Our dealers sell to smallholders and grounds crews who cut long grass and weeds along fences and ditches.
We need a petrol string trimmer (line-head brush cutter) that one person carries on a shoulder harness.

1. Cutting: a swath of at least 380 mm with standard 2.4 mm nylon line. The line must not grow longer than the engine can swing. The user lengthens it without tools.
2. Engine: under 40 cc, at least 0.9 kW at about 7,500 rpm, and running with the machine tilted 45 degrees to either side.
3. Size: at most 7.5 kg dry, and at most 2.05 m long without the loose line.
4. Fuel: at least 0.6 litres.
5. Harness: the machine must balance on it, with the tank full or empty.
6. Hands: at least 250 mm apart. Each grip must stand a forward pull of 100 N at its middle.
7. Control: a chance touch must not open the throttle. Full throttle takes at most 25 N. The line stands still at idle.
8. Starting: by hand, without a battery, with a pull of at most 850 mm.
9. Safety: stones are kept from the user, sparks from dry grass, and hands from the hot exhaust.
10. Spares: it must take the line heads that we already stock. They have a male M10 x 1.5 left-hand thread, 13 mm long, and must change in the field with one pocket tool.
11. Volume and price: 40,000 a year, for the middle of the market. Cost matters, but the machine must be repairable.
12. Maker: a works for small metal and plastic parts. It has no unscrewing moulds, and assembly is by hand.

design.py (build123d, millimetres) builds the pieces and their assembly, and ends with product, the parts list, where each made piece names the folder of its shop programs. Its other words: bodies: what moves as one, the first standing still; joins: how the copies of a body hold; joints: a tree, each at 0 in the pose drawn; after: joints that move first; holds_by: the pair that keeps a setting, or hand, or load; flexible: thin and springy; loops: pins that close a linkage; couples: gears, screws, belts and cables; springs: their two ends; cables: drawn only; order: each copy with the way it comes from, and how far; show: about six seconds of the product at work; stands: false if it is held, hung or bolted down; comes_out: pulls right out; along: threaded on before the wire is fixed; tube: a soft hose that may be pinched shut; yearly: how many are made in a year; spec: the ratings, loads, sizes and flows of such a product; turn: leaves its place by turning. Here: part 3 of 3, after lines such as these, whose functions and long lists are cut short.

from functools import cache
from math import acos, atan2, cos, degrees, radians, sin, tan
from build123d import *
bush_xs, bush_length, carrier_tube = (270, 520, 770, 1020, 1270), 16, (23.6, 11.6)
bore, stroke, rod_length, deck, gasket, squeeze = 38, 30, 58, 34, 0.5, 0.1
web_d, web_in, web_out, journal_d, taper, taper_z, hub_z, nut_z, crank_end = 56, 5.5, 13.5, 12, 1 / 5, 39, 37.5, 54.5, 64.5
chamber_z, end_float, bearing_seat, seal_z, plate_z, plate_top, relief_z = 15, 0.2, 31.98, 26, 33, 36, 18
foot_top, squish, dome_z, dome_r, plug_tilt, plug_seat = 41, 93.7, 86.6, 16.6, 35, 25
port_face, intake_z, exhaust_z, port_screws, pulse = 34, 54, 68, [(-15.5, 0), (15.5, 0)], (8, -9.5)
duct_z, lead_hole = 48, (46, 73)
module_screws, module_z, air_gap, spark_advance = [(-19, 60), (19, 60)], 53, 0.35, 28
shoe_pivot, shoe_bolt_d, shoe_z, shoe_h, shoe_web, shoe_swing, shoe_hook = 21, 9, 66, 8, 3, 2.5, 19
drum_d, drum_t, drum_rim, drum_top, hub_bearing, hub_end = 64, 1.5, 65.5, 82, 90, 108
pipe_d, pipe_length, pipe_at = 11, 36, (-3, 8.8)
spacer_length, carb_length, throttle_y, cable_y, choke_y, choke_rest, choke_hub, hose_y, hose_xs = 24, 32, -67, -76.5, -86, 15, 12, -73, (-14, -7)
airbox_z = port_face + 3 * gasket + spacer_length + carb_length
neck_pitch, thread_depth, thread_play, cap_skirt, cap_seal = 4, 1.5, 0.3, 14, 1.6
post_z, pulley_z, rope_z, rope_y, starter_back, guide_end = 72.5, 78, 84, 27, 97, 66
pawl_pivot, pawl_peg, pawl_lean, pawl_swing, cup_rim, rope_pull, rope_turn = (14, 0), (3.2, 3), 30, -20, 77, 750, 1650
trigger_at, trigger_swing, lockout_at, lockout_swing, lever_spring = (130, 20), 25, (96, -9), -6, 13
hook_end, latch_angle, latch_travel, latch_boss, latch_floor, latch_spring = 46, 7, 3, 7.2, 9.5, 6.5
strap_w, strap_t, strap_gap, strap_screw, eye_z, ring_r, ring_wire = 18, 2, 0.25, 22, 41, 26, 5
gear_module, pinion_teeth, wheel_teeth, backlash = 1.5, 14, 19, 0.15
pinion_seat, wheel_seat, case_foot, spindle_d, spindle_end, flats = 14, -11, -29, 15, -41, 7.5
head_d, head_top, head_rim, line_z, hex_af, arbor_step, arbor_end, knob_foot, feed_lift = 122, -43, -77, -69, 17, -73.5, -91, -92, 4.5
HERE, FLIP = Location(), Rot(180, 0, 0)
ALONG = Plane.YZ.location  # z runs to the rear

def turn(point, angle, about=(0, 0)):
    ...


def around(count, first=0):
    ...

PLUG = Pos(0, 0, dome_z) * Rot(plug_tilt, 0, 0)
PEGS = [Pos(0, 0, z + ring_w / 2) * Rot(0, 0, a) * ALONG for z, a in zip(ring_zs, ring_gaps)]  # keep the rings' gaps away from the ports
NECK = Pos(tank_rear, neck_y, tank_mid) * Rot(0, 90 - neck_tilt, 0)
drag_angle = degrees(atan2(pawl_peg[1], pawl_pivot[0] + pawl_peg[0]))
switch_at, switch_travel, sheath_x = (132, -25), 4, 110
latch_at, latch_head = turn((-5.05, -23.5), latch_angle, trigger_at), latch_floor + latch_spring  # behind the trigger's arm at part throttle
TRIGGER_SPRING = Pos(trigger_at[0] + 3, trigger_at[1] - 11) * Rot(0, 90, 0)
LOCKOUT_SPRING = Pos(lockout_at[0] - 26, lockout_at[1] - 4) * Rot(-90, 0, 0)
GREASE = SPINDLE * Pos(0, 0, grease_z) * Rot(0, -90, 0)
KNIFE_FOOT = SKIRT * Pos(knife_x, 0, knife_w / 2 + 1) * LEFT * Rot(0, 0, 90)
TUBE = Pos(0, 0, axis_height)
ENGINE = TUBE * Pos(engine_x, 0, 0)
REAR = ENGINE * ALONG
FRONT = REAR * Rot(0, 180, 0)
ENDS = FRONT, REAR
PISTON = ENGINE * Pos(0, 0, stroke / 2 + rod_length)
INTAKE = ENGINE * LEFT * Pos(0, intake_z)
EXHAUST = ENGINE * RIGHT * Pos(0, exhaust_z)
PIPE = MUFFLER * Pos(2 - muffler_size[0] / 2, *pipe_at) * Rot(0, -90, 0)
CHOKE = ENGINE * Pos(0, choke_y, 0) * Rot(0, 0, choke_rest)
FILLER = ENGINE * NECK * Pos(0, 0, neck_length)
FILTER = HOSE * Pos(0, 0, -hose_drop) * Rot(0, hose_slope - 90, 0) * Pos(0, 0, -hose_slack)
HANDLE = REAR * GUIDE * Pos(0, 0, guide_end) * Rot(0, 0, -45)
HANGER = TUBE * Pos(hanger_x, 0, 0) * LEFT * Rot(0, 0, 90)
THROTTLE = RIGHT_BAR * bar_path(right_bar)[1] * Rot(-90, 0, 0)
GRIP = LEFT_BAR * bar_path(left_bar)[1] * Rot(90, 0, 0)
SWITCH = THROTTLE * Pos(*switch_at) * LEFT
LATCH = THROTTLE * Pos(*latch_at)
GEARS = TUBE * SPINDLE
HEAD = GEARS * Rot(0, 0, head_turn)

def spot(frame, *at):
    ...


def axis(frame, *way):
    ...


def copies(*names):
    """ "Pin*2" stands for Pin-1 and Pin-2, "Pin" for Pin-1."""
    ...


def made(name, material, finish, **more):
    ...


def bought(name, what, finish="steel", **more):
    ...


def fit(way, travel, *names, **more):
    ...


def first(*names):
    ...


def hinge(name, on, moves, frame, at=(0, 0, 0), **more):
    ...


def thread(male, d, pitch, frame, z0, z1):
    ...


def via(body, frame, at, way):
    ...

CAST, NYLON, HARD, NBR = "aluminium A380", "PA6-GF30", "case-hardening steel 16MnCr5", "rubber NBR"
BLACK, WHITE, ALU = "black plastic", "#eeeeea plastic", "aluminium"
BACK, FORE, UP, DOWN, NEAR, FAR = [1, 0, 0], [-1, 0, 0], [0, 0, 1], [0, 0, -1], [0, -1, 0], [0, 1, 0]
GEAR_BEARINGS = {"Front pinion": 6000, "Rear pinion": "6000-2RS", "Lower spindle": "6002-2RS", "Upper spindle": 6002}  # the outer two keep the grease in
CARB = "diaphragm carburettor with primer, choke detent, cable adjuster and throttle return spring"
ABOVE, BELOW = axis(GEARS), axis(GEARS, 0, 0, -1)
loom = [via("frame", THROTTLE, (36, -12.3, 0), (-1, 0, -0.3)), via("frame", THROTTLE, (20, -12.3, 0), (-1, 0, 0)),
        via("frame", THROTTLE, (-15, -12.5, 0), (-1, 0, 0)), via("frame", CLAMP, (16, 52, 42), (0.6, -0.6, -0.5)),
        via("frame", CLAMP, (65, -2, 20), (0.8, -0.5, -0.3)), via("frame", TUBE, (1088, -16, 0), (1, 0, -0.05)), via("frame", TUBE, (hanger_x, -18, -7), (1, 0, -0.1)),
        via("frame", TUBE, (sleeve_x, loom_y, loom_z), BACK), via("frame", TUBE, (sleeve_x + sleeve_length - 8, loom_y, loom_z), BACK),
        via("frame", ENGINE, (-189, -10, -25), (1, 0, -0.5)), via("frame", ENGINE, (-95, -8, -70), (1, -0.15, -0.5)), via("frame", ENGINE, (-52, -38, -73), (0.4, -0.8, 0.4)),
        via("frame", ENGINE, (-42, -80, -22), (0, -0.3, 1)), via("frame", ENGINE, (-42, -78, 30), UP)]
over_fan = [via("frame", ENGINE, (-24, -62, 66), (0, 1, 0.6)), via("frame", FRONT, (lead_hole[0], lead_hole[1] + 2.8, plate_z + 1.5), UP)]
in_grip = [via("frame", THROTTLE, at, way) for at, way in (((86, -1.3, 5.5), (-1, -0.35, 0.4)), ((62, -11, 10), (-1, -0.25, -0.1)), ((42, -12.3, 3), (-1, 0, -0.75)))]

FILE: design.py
switch_leads = [[via("frame", THROTTLE, (switch_at[0] + x, switch_at[1] + 7, 2), (0, 1, 1)), via("frame", THROTTLE, (112, -10, 9), (-1, 0.3, 0)),
                 via("frame", THROTTLE, (103, 1, 8), (-1, 0.8, -0.2)), *in_grip] for x in (-3, 3)]

product = {
    "name": "Petrol brush cutter",
    "yearly": 40000,
    "stands": False,
    "pieces": {
        **made("Tube", "aluminium 6061-T6", ALU), **made("Front crankcase", CAST, ALU), **made("Rear crankcase", CAST, ALU), **made("Cylinder", CAST, ALU),
        **made("Crank half", HARD, "steel", threads=thread(True, 8, 1.25, HERE, nut_z, crank_end)), **made("Crank pin", HARD, "steel"), **made("Rod", HARD, "steel"),
        **made("Piston", CAST, ALU), **made("Piston pin", HARD, "steel"), **made("Base gasket", "aluminium 1050-H14", ALU), **made("Flywheel", CAST, ALU),
        **made("Clutch shoe", "sintered steel", "steel"), **made("Shoe bolt", "bolt steel 23MnB4", "zinc steel", threads=thread(True, 6, 1, HERE, -10, 0)),
        **made("Clutch spring", "spring steel", "steel"), **made("Clutch drum", "steel DC01", "zinc steel"), **made("Drum hub", HARD, "zinc steel"),

        **made("Clutch housing", CAST, "black paint"), **made("Tube clamp", CAST, ALU), **made("Engine cover", NYLON, WHITE), **made("Plug surround", NBR, "black rubber"),
        **made("Exhaust gasket", "copper", "copper"), **made("Inner muffler shell", "steel DC01", "light grey paint"), **made("Outer muffler shell", "steel DC01", "light grey paint"),
        **made("Muffler baffle", "steel DC01", "light grey paint"), **made("Tail pipe", "mild steel S235", "light grey paint"), **made("Heat shield", "galvanised steel DX51D", "zinc steel"),
        **made("Muffler spacer", "mild steel S235", "steel"), **made("Intake gasket", "rubber FKM", "black rubber"), **made("Intake spacer", "bakelite", BLACK),
        **made("Choke lever", NYLON, WHITE), **made("Airbox", "PP", BLACK), **made("Airbox plate", "steel DC01", "zinc steel"),
        **made("Air filter", "foam", "black rubber"), **made("Filter cover", "PP", BLACK),
        **made("Tank", "HDPE", WHITE), **made("Tank pad", NBR, "black rubber"),
        **made("Cap gasket", NBR, "black rubber"), **made("Fuel cap", NYLON, WHITE),
        **made("Starter cup", CAST, ALU), **made("Starter housing", NYLON, BLACK), **made("Pulley", NYLON, WHITE), **made("Pawl", NYLON, WHITE),
        **made("Drag plate", "steel DC01", "zinc steel"), **made("Starter handle", NYLON, BLACK),
        **made("Drive shaft", "hardened shaft steel", "steel"), **made("Bush carrier", NBR, "black rubber"), **made("Sleeve", "foam", "black rubber"),
        **made("Hanger half", "steel DC01", "zinc steel"), **made("Clamp liner", NBR, "light grey plastic"),
        **made("Clamp cap", CAST, ALU), **made("Clamp body", CAST, ALU), **made("Clamp top", CAST, ALU),
        **made("Right bar", "aluminium 6061-T6", ALU), **made("Left bar", "aluminium 6061-T6", ALU),
        **made("Inner throttle shell", NYLON, BLACK), **made("Outer throttle shell", NYLON, BLACK), **made("Inner grip shell", NYLON, BLACK), **made("Outer grip shell", NYLON, BLACK),
        **made("Trigger", NYLON, BLACK), **made("Lockout", NYLON, BLACK), **made("Lever spring", "spring steel", "steel"),
        **made("Latch button", NYLON, WHITE), **made("Latch spring", "spring steel", "steel"),
        **made("Gear case", "aluminium A356", ALU), **made("Pinion", HARD, "steel"), **made("Bevel wheel", HARD, "steel"),
        **made("Spindle", "alloy steel 42CrMo4", "steel", threads=thread(False, 10, 1.5, HERE, spindle_end, spindle_end + 16)), **made("Collar", CAST, "black paint"),
        **made("Arbor", "bolt steel 23MnB4", "zinc steel", threads=thread(True, 10, 1.5, HERE, spindle_end, spindle_end + 13) + thread(True, 8, 1.25, HERE, arbor_end, arbor_step)),
        **made("Head housing", NYLON, BLACK), **made("Eyelet", "brass C260", "brass"), **made("Spool carrier", NYLON, BLACK), **made("Spool", NYLON, BLACK),
        **made("Head spring", "stainless steel 304", "stainless steel"), **made("Knob", NYLON, BLACK, threads=thread(False, 8, 1.25, HERE, knob_foot, arbor_step)),
        **made("Guard", "PP", BLACK), **made("Guard strap", "steel DC01", "zinc steel"), **made("Knife", "stainless steel 420", "stainless steel"),
        **{name: {"bought": what, "finish": {"Bar screw": "blackened steel", "Muffler screw": "stainless steel"}.get(name, "zinc steel")} for name, what in {
            "Case screw": "ISO4762 M5x40", "Cylinder screw": "ISO4762 M5x16", "Module screw": "ISO4762 M5x16", "Housing screw": "ISO4762 M5x30", "Tube clamp screw": "ISO4762 M5x25",
            "Muffler screw": "ISO4762 M5x50", "Intake screw": "ISO4762 M5x70", "Cap screw": "ISO4762 M5x20", "Bar screw": "ISO4762 M5x20", "Pinch screw": "ISO4762 M5x20",
            "Ear screw": "ISO4762 M5x20", "Tube screw": "ISO7045 M5x10",
            "Guard screw": "ISO4762 M5x12", "Grease plug": "ISO4762 M6x6", "Cover screw": "ISO7045 M5x16", "Rear cover screw": "ISO7045 M5x12", "Starter screw": "ISO7045 M5x12", "Hanger screw": "ISO7045 M5x12",
            "Grip screw": "ISO7045 M5x30", "Locating screw": "ISO7045 M5x8", "Wheel screw": "ISO7045 M5x10", "Collar screw": "ISO7045 M5x10", "Knife screw": "ISO7045 M4x12",
            "Pulley screw": "TAPPING 4.8x16", "Shell screw": "TAPPING 3.5x16", "Dowel": "ISO2338 4x10", "Crank nut": "ISO4032 M8", "Tube clamp nut": "ISO7040 M5",
            "Hanger nut": "ISO7040 M5", "Grip nut": "ISO4032 M5", "Choke nut": "ISO10511 M3", "Knife nut": "ISO10511 M4", "Crank washer": "ISO7089 M8", "Latch clip": "DIN6799 3.2"}.items()},
        **{f"{name} bearing {ring}": {"bought": f"BEARING {size}"}
           for name, size in (("Main", 6201), ("Drum", "6201-2RS"), *GEAR_BEARINGS.items()) for ring in ("inner", "outer")},
        **bought("Guard nut", "square plate nut M5, 12 x 12 x 4", "zinc steel", threads=thread(False, 5, 0.8, HERE, 0, 4)), **bought("Ring peg", "grooved pin DIN 1473 1.2 x 4"),
        **bought("Lock washer", "ribbed lock washer 5.3 x 9 x 1"), **bought("Harness ring", "welded ring 5 x 47", "stainless steel", material="stainless steel 304"),
        **bought("Crank seal", "shaft seal 12 x 22 x 7", "black rubber", material="rubber FKM"), **bought("Big end cage", "needle cage K12x16x10"), **bought("Small end cage", "needle cage K10x13x10"),
        **bought("Pin clip", "wire circlip DIN 73130 10", material="spring steel", flexible=True),
        **{name: {"bought": f"circlip DIN {size}", "finish": "steel", "material": "spring steel", "flexible": True}
           for name, size in (("Circlip", "471 12"), ("Arbor circlip", "471 10"), ("Housing circlip", "472 32"), ("Pinion circlip", "472 26"))},
        **bought("Spark screen", "push-in spark arrester 9 x 55, gauze of 0.5", "stainless steel", material="stainless steel 304", grams=2, flexible=True),
        **bought("Airbox sleeve", "knurled compression limiter 5.5 x 8 x 2.5", "zinc steel"), **bought("Lead grommet", "grommet 8 x 12 x 3", "black rubber", material=NBR),
        **bought("Wheel washer", "large washer DIN 9021 5.3", "zinc steel"),
        **bought("Piston ring", "piston ring 38 x 1.5, a split spring ring", material="spring steel", flexible=True), **bought("Key", "parallel key DIN 6885 3 x 3 x 10"),
        **bought("Wave washer", "light wave spring 8.4 x 16, 10 N", material="spring steel", flexible=True),
        **bought("Pulley washer", "large washer DIN 9021 5.3", "zinc steel"), **bought("Magnet", "ferrite magnet block with pole shoes", "dark grey paint", grams=6),
        **bought("Spark plug", "spark plug M14 x 1.25, reach 9.5", "white paint", grams=40, threads=thread(True, 14, 1.25, HERE, -9.5, 0)),
        **bought("Plug boot", "spark plug boot", "black rubber", material="silicone"), **bought("Ignition module", "magneto ignition module", BLACK, grams=130),
        **bought("Carburettor", CARB, ALU, material="aluminium"), **bought("Throttle valve", CARB, material="steel"),
        **bought("Choke valve", CARB, material="steel", threads=thread(True, 3, 0.5, HERE, -5, 0)),
        **bought("Tank vent", "duckbill and umbrella vent valve 5, lets air in, and vapour out at 0.1 bar", "black rubber", material=NBR), **bought("Grommet", "two-hole fuel grommet 16", "black rubber", material=NBR),
        **{name: {"bought": "fuel hose 3 x 5.5", "finish": "black rubber", "material": NBR, "tube": 5.5} for name in ("Pickup hose", "Return hose")},
        **bought("Fuel filter", "weighted fuel filter", WHITE, grams=8), **bought("Rewind spring", "spiral rewind spring 5.5 x 0.4 x 1700", material="spring steel", flexible=True),
        **bought("Bush", "oiled sintered bronze bush 8 x 12 x 16", "bronze", material="sintered bronze"), **bought("Cable band", "cable band with a loop", BLACK, material="PA6", flexible=True),

        **{name: {"bought": "engine stop slide switch, closes to earth", "finish": BLACK, "material": "PA6"} for name in ("Stop switch", "Stop slider")},
        **bought("Line", "nylon trimmer line 2.4, wound", "dark grey plastic", material="PA6", grams=25),
    },
    "bodies": {
        "frame": ["Tube-1"],
        "crank": copies("Crank half*2", "Crank pin", "Main bearing inner*2", "Key*2", "Flywheel", "Magnet", "Crank washer*2", "Crank nut*2", "Shoe bolt*2", "Starter cup", "Clutch spring"),
        "rod": copies("Rod", "Big end cage", "Small end cage"),  # the cages roll in the rod's eyes
        "piston": copies("Piston", "Piston pin", "Pin clip*2", "Piston ring*2", "Ring peg*2"),
        "shoe 1": ["Clutch shoe-1"], "shoe 2": ["Clutch shoe-2"],
        "drum": copies("Clutch drum", "Drum hub", "Drum bearing inner", "Circlip"), "shaft": copies("Drive shaft", "Pinion", "Front pinion bearing inner", "Rear pinion bearing inner"),
        "spindle": copies("Spindle", "Bevel wheel", "Wheel washer", "Wheel screw", "Lower spindle bearing inner", "Upper spindle bearing inner",
                          "Arbor", "Arbor circlip", "Head housing", "Eyelet*2", "Knob", "Head spring"),
        "spool": copies("Spool carrier", "Spool", "Line"),
        "pulley": ["Pulley-1"], "pawl": ["Pawl-1"], "drag": ["Drag plate-1"], "handle": ["Starter handle-1"],
        "trigger": ["Trigger-1"], "lockout": ["Lockout-1"], "throttle": ["Throttle valve-1"], "choke": copies("Choke valve", "Choke lever", "Choke nut"),
        "latch": copies("Latch button", "Latch clip"), "slider": ["Stop slider-1"], "cap": copies("Fuel cap", "Cap gasket", "Tank vent"), "ring": ["Harness ring-1"],
    },

    "joins": [[*copies(a, b), how] for a, b, how in [
        *[(f"{a}-{k}", b.format(k), "press") for k in (1, 2) for a, b in (
            ("Crank half", "Crank pin"), ("Main bearing inner", "Crank half-{}"), ("Ring peg", "Piston"), ("Eyelet", "Head housing"))],
        *[(f"{name} bearing inner", name.split()[1].title(), "press") for name in GEAR_BEARINGS],
        *[(f"{a}-{k}", case, "press") for k, case in ((1, "Front crankcase"), (2, "Rear crankcase")) for a in ("Main bearing outer", "Crank seal")],
        *[(f"Bush-{k}", f"Bush carrier-{k}", "press") for k in range(1, 6)], *[(f"Bush carrier-{k}", "Tube", "press") for k in range(1, 6)],
        *[(f"{a}-{k}", "Piston", "snap") for k in (1, 2) for a in ("Pin clip", "Piston ring")],
        *[(f"Muffler spacer-{k}", "Inner muffler shell", "weld") for k in (1, 2)], *[(f"{side} muffler shell", "Muffler baffle", "weld") for side in ("Inner", "Outer")],
        ("Tail pipe", "Outer muffler shell", "weld"), ("Spark screen", "Tail pipe", "press"), ("Lead grommet", "Front crankcase", "snap"),
        *[(f"Dowel-{k}", "Front crankcase", "press") for k in (3, 4)], *[(f"Airbox sleeve-{k}", "Airbox", "press") for k in (1, 2)],
        ("Housing circlip", "Clutch housing", "snap"), ("Pinion circlip", "Gear case", "snap"), ("Arbor circlip", "Arbor", "snap"), ("Latch clip", "Latch button", "snap"),
        ("Magnet", "Flywheel", "overmould"), ("Clutch drum", "Drum hub", "weld"), ("Drum bearing inner", "Drum hub", "press"), ("Drum bearing outer", "Clutch housing", "press"),
        ("Circlip", "Drum hub", "snap"), ("Tube", "Clutch housing", "clamp"), ("Tube", "Gear case", "clamp"), ("Sleeve", "Tube", "press"),
        *[("Tube", half, "clamp") for half in copies("Clamp liner*2", "Hanger half*2", "Guard strap", "Guard")], ("Cable band", "Tube", "clamp"),
        ("Plug boot", "Spark plug", "press"), ("Plug surround", "Engine cover", "snap"), ("Filter cover", "Airbox", "snap"), ("Air filter", "Airbox", "press"),
        ("Grommet", "Tank", "snap"), ("Tank vent", "Fuel cap", "snap"), ("Cap gasket", "Fuel cap", "press"), ("Pickup hose", "Carburettor", "press"), ("Return hose", "Carburettor", "press"), ("Fuel filter", "Pickup hose", "press"),
        ("Line", "Spool", "linked")]],
    "joints": [
        hinge("crank", "frame", "crank", REAR),
        hinge("big end", "crank", "rod", REAR, (0, stroke / 2, 0)),
        {"name": "piston", "type": "slide", "on": "frame", "moves": "piston", "at": spot(PISTON, 0, 0, 0), "axis": UP, "range": [-stroke, 0]},
        *[hinge(f"shoe {k + 1}", "crank", f"shoe {k + 1}", FRONT * a, (shoe_pivot, 0, shoe_z + shoe_h / 2), range=[-shoe_swing, 0]) for k, a in enumerate(around(2))],
        hinge("drum", "frame", "drum", REAR, (0, 0, -hub_bearing - 5)),
        hinge("shaft", "frame", "shaft", TUBE * ALONG, (0, 0, pinion_seat + 8)),
        hinge("spindle", "frame", "spindle", GEARS, (0, 0, -20)),
        {"name": "feed", "type": "turn-slide", "on": "spindle", "moves": "spool", "at": spot(GEARS, 0, 0, -63), "axis": BELOW, "range": {"slide": [0, feed_lift], "turn": [0, 360]}, "after": {"feed.slide": feed_lift}},
        hinge("pulley", "frame", "pulley", REAR, (0, 0, rope_z), range=[0, rope_turn]),
        hinge("pawl", "pulley", "pawl", REAR, (*pawl_pivot, pulley_z), range=[pawl_swing, 0]),
        # The drag plate sits on the housing's post, and slips there once the pawl is out or in
        hinge("drag", "pulley", "drag", REAR, (0, 0, post_z - 0.5), holds_by=["Wave washer-1", "Drag plate-1"]),
        # The handle leaves its guide on the rope, which goes any way and ends at its knot
        {"name": "rope", "type": "slide", "on": "frame", "moves": "handle", "at": spot(HANDLE, 0, 0, 0), "axis": NEAR, "range": [0, rope_pull], "comes_out": True},
        hinge("lockout", "frame", "lockout", THROTTLE, (*lockout_at, 0), range=[lockout_swing, 0]),
        hinge("trigger", "frame", "trigger", THROTTLE, (*trigger_at, 0), range=[0, trigger_swing], after={"lockout": lockout_swing}),
        {"name": "latch", "type": "slide", "on": "frame", "moves": "latch", "at": spot(LATCH, 0, 0, latch_floor), "axis": axis(LATCH, 0, 0, -1), "range": [0, latch_travel],
         "after": {"lockout": lockout_swing, "trigger": latch_angle}},
        hinge("throttle", "frame", "throttle", ENGINE, (0, throttle_y, intake_z), range=[-70, 0]),
        hinge("choke", "frame", "choke", CHOKE, (0, 0, intake_z), range=[0, 70], holds_by=["Choke valve-1", "Carburettor-1"]),
        {"name": "stop", "type": "slide", "on": "frame", "moves": "slider", "at": spot(SWITCH, 0, 0, 0), "axis": axis(SWITCH, -1, 0, 0), "range": [0, switch_travel],
         "holds_by": ["Stop slider-1", "Stop switch-1"]},
        {"name": "cap", "type": "screw", "on": "frame", "moves": "cap", "at": spot(FILLER, 0, 0, 0), "axis": axis(FILLER), "pitch": neck_pitch, "range": [0, 1260], "comes_out": True},
        hinge("ring", "frame", "ring", HANGER, (eye_z, 0, 0), slack=True),
    ],
    "loops": [{"between": ["rod", "piston"], "at": spot(PISTON, 0, 0, 0), "axis": BACK},
              {"between": ["drag", "pawl"], "type": "slot", "at": spot(REAR, *turn(pawl_peg, 0, pawl_pivot), post_z - 0.5), "axis": BACK, "along": axis(REAR, *turn((1, 0), drag_angle), 0)}],
    "couples": [{"follows": "shaft", "drive": "drum", "ratio": 1, "between": ["Drive shaft-1", "Drum hub-1"]},  # no gears, but the square in its socket
                {"follows": "spindle", "drive": "shaft", "ratio": pinion_teeth / wheel_teeth, "between": ["Bevel wheel-1", "Pinion-1"]},
                {"follows": "throttle", "drive": "trigger", "ratio": -70 / trigger_swing, "cable": True},
                {"follows": "pulley", "drive": "rope", "ratio": rope_turn / rope_pull, "cable": True}],
    "springs": [{"copy": "Clutch spring-1", "from": ["shoe 1", spot(FRONT, 0, shoe_hook, shoe_z + 4.2)], "to": ["shoe 2", spot(FRONT, 0, -shoe_hook, shoe_z + 4.2)]},
                {"copy": "Head spring-1", "from": ["spindle", spot(HEAD, 0, 0, knob_foot + 2.5)], "to": ["spool", spot(HEAD, 0, 0, head_rim + 13.5)]},
                {"copy": "Rewind spring-1", "from": ["frame", spot(REAR, 30, 0, 94)], "to": ["pulley", spot(REAR, 7.5, 0, 94)]},
                {"copy": "Latch spring-1", "from": ["frame", spot(LATCH, 0, 0, latch_floor)], "to": ["latch", spot(LATCH, 0, 0, latch_head)]},
                *[{"copy": f"Lever spring-{k + 1}", "from": [lever, spot(THROTTLE * seat, 0, 0, 0)], "to": ["frame", spot(THROTTLE * seat, 0, 0, lever_spring)]}
                  for k, (lever, seat) in enumerate((("trigger", TRIGGER_SPRING), ("lockout", LOCKOUT_SPRING)))]],
    "cables": [
        {"d": 6, "finish": "black rubber", "through": loom},  # holds the stop wires and the throttle's sheath, which runs on to its stop at each end
        {"d": 1.5, "finish": "steel", "through": [via("trigger", THROTTLE, (trigger_at[0], 1, 0.8), (-1, 0, 0)), via("frame", THROTTLE, (sheath_x - 2, 1, 0), (-1, 0, 0)), *in_grip, *loom,
                                                  via("frame", ENGINE, (-42, cable_y, intake_z + 2), UP), via("frame", ENGINE, (-24, cable_y, intake_z + 20), BACK),
                                                  via("throttle", ENGINE, (0, cable_y, intake_z + 20), BACK)]},
        {"d": 1.6, "finish": "black rubber", "through": [*switch_leads[0], *loom, *over_fan, via("frame", FRONT, (18, 84, 50.5), (-1, 0, 0))]},
        {"d": 1.6, "finish": "black rubber", "through": [*switch_leads[1], *loom, *over_fan, via("frame", FRONT, (*module_screws[1], module_z + 5), (-1, -0.5, 0))]},
        {"d": 5, "finish": "light grey plastic", "through": [via("frame", ENGINE * PLUG, (0, -20, plug_seat + 41), (0, -1, 0.1)), via("frame", ENGINE, (-3, -76, 112), (-0.2, -0.5, -1)),
                                                             via("frame", ENGINE, (-19, -87, 80), (-0.3, 0.1, -1)), via("frame", ENGINE, (-20, -62, 72), (0, 1, 0)),
                                                             via("frame", FRONT, (lead_hole[0], lead_hole[1] - 1, plate_z + 1.5), UP), via("frame", FRONT, (13, 76, 46), (-1, 0, 0))]},
        {"d": 3, "finish": WHITE, "through": [via("pulley", REAR, (0, 24, rope_z), (-1, 0.1, 0)), via("frame", REAR, (-60, rope_y, rope_z), (-1, 0, 0)), via("handle", HANDLE, (0, 0, 3), (0, 0, 1))]},
        *[{"d": 2.4, "finish": "dark grey plastic", "through": [via("spool", HEAD * a, (42, 0, line_z), BACK), via("spindle", HEAD * a, (head_d / 2 + 3, 0, line_z), BACK),
                                                                via("spindle", HEAD * a, (92, -60, line_z + 9), (0.1, -1, 0.1))]} for a in around(2)],
    ],
    "order": [
        # Each end of the crank is drawn into its bearing by its thread, against a sleeve that reaches the inner ring through the seal's empty seat
        first("Rear crankcase"), fit(FORE, 40, "Main bearing outer-2", "Main bearing inner-2"), fit(FORE, 15, "Dowel*2"),
        {"group": "crank", "steps": [first("Crank half-2"), fit(FORE, 30, "Crank pin"), fit(FORE, 30, "Big end cage"), fit(FORE, 30, "Rod"), fit(FORE, 20, "Crank half-1")]},
        {"group": "front case", "steps": [first("Front crankcase"), fit(BACK, 40, "Main bearing outer-1", "Main bearing inner-1"), fit(BACK, 80, "@crank")]},
        fit(FORE, 80, "@front case"), fit(FORE, 70, "Case screw*4"), *[fit(axis(end), 50, f"Crank seal-{k + 1}") for k, end in enumerate(ENDS)],
        fit(BACK, 20, "Small end cage"), fit(UP, 40, "Piston"), fit(BACK, 40, "Piston pin"),
        fit(BACK, 8, "Pin clip-1"), fit(FORE, 8, "Pin clip-2"), *[fit(axis(a), 8, f"Ring peg-{k + 1}") for k, a in enumerate(PEGS)],
        fit(UP, 15, "Piston ring-1"), fit(UP, 15, "Piston ring-2"), fit(UP, 70, "Base gasket"), fit(UP, 70, "Cylinder"),
        fit(UP, 90, "Cylinder screw*4"), *[{"put": [f"Key-{k + 1}"], "path": [[0, 0, 6], axis(end, 0, 0, 35)]} for k, end in enumerate(ENDS)],
        # The flywheel is cast round the magnet
        {"group": "flywheel", "steps": [first("Magnet"), fit(BACK, 25, "Flywheel")]}, fit(FORE, 40, "@flywheel"), fit(FORE, 25, "Crank washer-1"), fit(FORE, 25, "Crank nut-1"),
        fit(BACK, 30, "Starter cup"), fit(BACK, 30, "Crank washer-2"), fit(BACK, 30, "Crank nut-2"), fit(FORE, 30, "Ignition module"), fit(FORE, 25, "Module screw*2"),
        fit(BACK, 20, "Lead grommet"), fit(FORE, 15, "Dowel-3", "Dowel-4"),
        {"group": "clutch", "steps": [first("Clutch shoe-1"), fit(FORE, 15, "Clutch shoe-2"), fit(FORE, 15, "Clutch spring")]},
        fit(FORE, 20, "@clutch"), fit(FORE, 25, "Shoe bolt*2"),
        {"group": "outlet", "steps": [first("Outer muffler shell"), fit(BACK, 10, "Tail pipe")]},
        {"group": "muffler", "steps": [first("Inner muffler shell"), fit(FAR, 25, "Muffler spacer*2"), fit(FAR, 25, "Muffler baffle"), fit(FAR, 25, "@outlet"), fit(BACK, 60, "Spark screen")]},
        fit(FAR, 20, "Exhaust gasket-1"), fit(FAR, 60, "Heat shield"), *[{"put": [n], "path": [[0, 14, -20], [0, 60, 0]]} for n in ("Exhaust gasket-2", "@muffler")],  # under the shield's lip
        fit(FAR, 10, "Lock washer*2"), fit(FAR, 60, "Muffler screw*2"),
        # The pickup hose's end is fished out through the filler for its filter
        {"group": "tank", "steps": [first("Tank"), fit(FORE, 15, "Tank pad-1", "Tank pad-2"), fit(BACK, 15, "Tank pad-3", "Tank pad-4"), fit(UP, 15, "Grommet"),
                                    fit(UP, 20, "Return hose"), fit(None, 0, "Pickup hose", in_place="threaded"),
                                    {"put": ["Fuel filter-1"], "path": [axis(FILTER, 0, 0, -8), list((FILLER * Pos(0, 0, -55)).position - (FILTER * Pos(0, 0, -13.5)).position), axis(FILLER, 0, 0, 80)]}]},
        fit(BACK, 130, "@tank"),
        {"group": "starter", "steps": [first("Starter housing"), fit(FORE, 70, "Rewind spring"), fit(FORE, 70, "Pulley"), fit(FORE, 60, "Pawl"), fit(FORE, 50, "Drag plate"),
                                       fit(FORE, 50, "Wave washer"), fit(FORE, 50, "Pulley washer"), fit(FORE, 60, "Pulley screw"), fit(NEAR, 20, "Starter handle")]},
        fit(BACK, 60, "@starter"), fit(BACK, 80, "Starter screw*4"),
        fit(NEAR, 30, "Intake gasket-1"), fit(NEAR, 30, "Intake spacer"), fit(NEAR, 10, "Intake gasket-2"), fit(UP, 40, "Carburettor", "Throttle valve", "Choke valve"),
        fit(DOWN, 20, "Choke lever"), fit(DOWN, 10, "Choke nut"), fit(NEAR, 20, "Intake gasket-3"), fit(UP, 120, "Engine cover"), fit(FORE, 25, "Cover screw*2"),
        fit(BACK, 20, "Rear cover screw"), fit(axis(PLUG), 50, "Spark plug"), fit(UP, 30, "Plug surround"), fit(axis(PLUG), 30, "Plug boot"),
        {"group": "airbox", "steps": [first("Airbox"), fit(FAR, 10, "Airbox sleeve*2")]},
        fit(NEAR, 40, "@airbox"), fit(NEAR, 50, "Airbox plate"), fit(NEAR, 120, "Intake screw*2"), fit(NEAR, 20, "Air filter"), fit(NEAR, 65, "Filter cover"),
        {"group": "cap", "steps": [first("Fuel cap"), fit(axis(NECK, 0, 0, -1), 20, "Cap gasket"), fit(axis(NECK), 20, "Tank vent")]}, fit(axis(NECK), 25, "@cap", lead=neck_pitch, at=spot(FILLER, 0, 0, 0)),
        # The bearing is pressed in by its outer ring; a mandrel through the nose then backs its inner ring while the hub is pressed in
        {"group": "drum", "steps": [first("Clutch drum"), fit(FORE, 10, "Drum hub")]},
        {"group": "clutch housing", "steps": [first("Clutch housing"), fit(BACK, 50, "Drum bearing outer", "Drum bearing inner"), fit(BACK, 30, "Housing circlip"),
                                              fit(BACK, 50, "@drum"), fit(FORE, 110, "Circlip")]},
        fit(FORE, 30, "@clutch housing"), fit(FORE, 130, "Housing screw*4"), fit(FORE, 30, "Ear screw*2"),
        *[{"group": f"bush {k}", "steps": [first(f"Bush carrier-{k}"), fit(FORE, 20, f"Bush-{k}")]} for k in range(1, 6)],
        {"group": "shaft", "steps": [first("Tube"), *[fit(FORE, bush_xs[k - 1] + 10, f"@bush {k}") for k in (3, 2, 1)], *[fit(BACK, 1500 - bush_xs[k - 1], f"@bush {k}") for k in (4, 5)],
                                     fit(FORE, 1520, "Drive shaft"), fit(BACK, 330, "Sleeve")]},
        fit(FORE, 120, "@shaft"), fit(DOWN, 20, "Tube screw"), fit(UP, 30, "Tube clamp-1"), fit(DOWN, 30, "Tube clamp-2"), fit(UP, 35, "Tube clamp screw*2"), fit(DOWN, 20, "Tube clamp nut*2"),
        fit(NEAR, 30, "Hanger half-1"), {"put": ["Harness ring-1"], "path": [[-20, 0, 0], [0, 0, 20]]}, {"put": ["Hanger half-2"], "path": [[-25, 0, 0], [0, 30, 0]]},
        fit(NEAR, 20, "Hanger screw*2"), fit(FAR, 15, "Hanger nut*2"), fit(FORE, 1100, "Cable band"),
        {"group": "pinion", "steps": [first("Pinion"), *[fit(BACK, 25, f"{k} pinion bearing outer", f"{k} pinion bearing inner") for k in ("Front", "Rear")]]},
        {"group": "spindle", "steps": [first("Spindle"), *[fit(ABOVE, 30, f"{k} spindle bearing outer", f"{k} spindle bearing inner") for k in ("Lower", "Upper")],
                                       fit(ABOVE, 15, "Bevel wheel"), fit(ABOVE, 10, "Wheel washer"), fit(ABOVE, 15, "Wheel screw")]},
        {"group": "gearhead", "steps": [first("Gear case"), fit(BACK, 70, "@pinion"), fit(BACK, 50, "Pinion circlip"), fit(BELOW, 40, "@spindle"), fit(BELOW, 20, "Collar"), fit(BELOW, 25, "Collar screw*3"),
                                        fit(axis(GREASE), 15, "Grease plug")]},
        fit(FORE, 70, "@gearhead"), fit(UP, 15, "Locating screw"), fit(UP, 30, "Pinch screw*2"),
        {"group": "head", "steps": [first("Head housing"), *[{"put": [f"Eyelet-{k + 1}"], "path": [axis(HEAD * a, -8, 0, 0), axis(HEAD, 0, 0, -20)]} for k, a in enumerate(around(2))],
                                    fit(ABOVE, 50, "Arbor"), fit(BELOW, 45, "Arbor circlip"), {"group": "spool", "steps": [first("Spool"), fit(None, 0, "Line", in_place="wound")]}, fit(BELOW, 45, "@spool"),
                                    fit(BELOW, 50, "Spool carrier"), fit(BELOW, 35, "Head spring"), fit(BELOW, 25, "Knob")]},
        fit(BELOW, 25, "@head"),
        {"group": "guard", "steps": [first("Guard"), fit(axis(GEARS * KNIFE_FOOT), 20, "Knife"), fit(axis(GEARS * KNIFE_FOOT, 0, 0, -1), 15, "Knife screw*2"),
                                     fit(axis(GEARS * KNIFE_FOOT), 12, "Knife nut*2")]},
        fit(DOWN, 20, "@guard"), fit(UP, 20, "Guard strap"), fit(BELOW, 45, "Guard nut*2"), fit(UP, 25, "Guard screw*2"),
        fit(UP, 25, "Clamp liner-1"), fit(DOWN, 25, "Clamp liner-2"), fit(UP, 25, "Clamp body"), fit(DOWN, 25, "Clamp cap"), fit(DOWN, 35, "Cap screw*2"),
        fit(UP, 20, "Right bar", "Left bar"), fit(UP, 20, "Clamp top"), fit(UP, 25, "Bar screw*4"),
        fit(axis(THROTTLE, 0, 0, -1), 25, "Outer throttle shell"), *[fit(axis(THROTTLE), 20, n) for n in ("Trigger", "Lockout", "Lever spring*2")],
        {"group": "latch", "steps": [first("Inner throttle shell"), *[fit(axis(LATCH), 20, n) for n in ("Latch spring", "Latch button")], fit(axis(LATCH, -1, 0, 0), 6, "Latch clip")]},
        fit(axis(THROTTLE), 20, "Stop switch", "Stop slider"), fit(axis(THROTTLE), 20, "@latch"),
        fit(axis(THROTTLE), 35, "Shell screw-1", "Shell screw-2", "Grip screw-1"), fit(axis(THROTTLE, 0, 0, -1), 15, "Grip nut-1"),
        fit(axis(GRIP, 0, 0, -1), 25, "Inner grip shell"), fit(axis(GRIP), 25, "Outer grip shell"),
        fit(axis(GRIP), 35, "Shell screw-3", "Shell screw-4", "Grip screw-2"), fit(axis(GRIP, 0, 0, -1), 15, "Grip nut-2"),
    ],
    "show": [{"move": {"pawl": pawl_swing}, "seconds": 0.1}, {"move": {"rope": 27}, "seconds": 0.1}, {"move": {"rope": 327, "crank": 660}, "seconds": 0.6},
             {"move": {"crank": 675}, "seconds": 0.05}, {"move": {"pawl": 0, "crank": 690}, "seconds": 0.05},
             {"move": {"rope": 0, "crank": 1080}, "seconds": 0.6}, {"move": {"lockout": lockout_swing, "crank": 1260}, "seconds": 0.4},
             {"move": {"trigger": trigger_swing, "crank": 1440, "shoe 1": -shoe_swing, "shoe 2": -shoe_swing}, "seconds": 0.5},
             {"move": {"crank": 3600, "drum": 2160}, "seconds": 4, "steady": True}],
    "spec": {
        "size": [1800, None, None], "grams": 6500, "mates": [["Spindle-1", "M10"]], "hot": {"Cylinder-1": 180, "Outer muffler shell-1": 300},
        "work": [{"drive": "trigger", "by": "finger", "out": "throttle", "travel": 70, "newtons": 25}],
        "loads": [{"joint": "drum", "newton_metres": 1.6}, {"on": "Harness ring-1", "newtons": 70, "way": UP},
                  *[{"on": shell, "newtons": 100, "way": FORE, "at": spot(grip, 44, -16, z)} for shell, grip, z in (("Outer grip shell-1", GRIP, 6), ("Outer throttle shell-1", THROTTLE, -6))]],
        "flows": [{"of": "air", "in": spot(INTAKE, 0, 0, airbox_z + 8), "out": spot(INTAKE, 0, 0, bore / 2 + 3), "open": {"trigger": trigger_swing}, "bore": 6},
                  {"of": "exhaust gas", "in": spot(EXHAUST, 0, 0, bore / 2 + 3), "out": spot(PIPE, 0, 0, pipe_length / 2), "bore": 3.5}],
    },
}
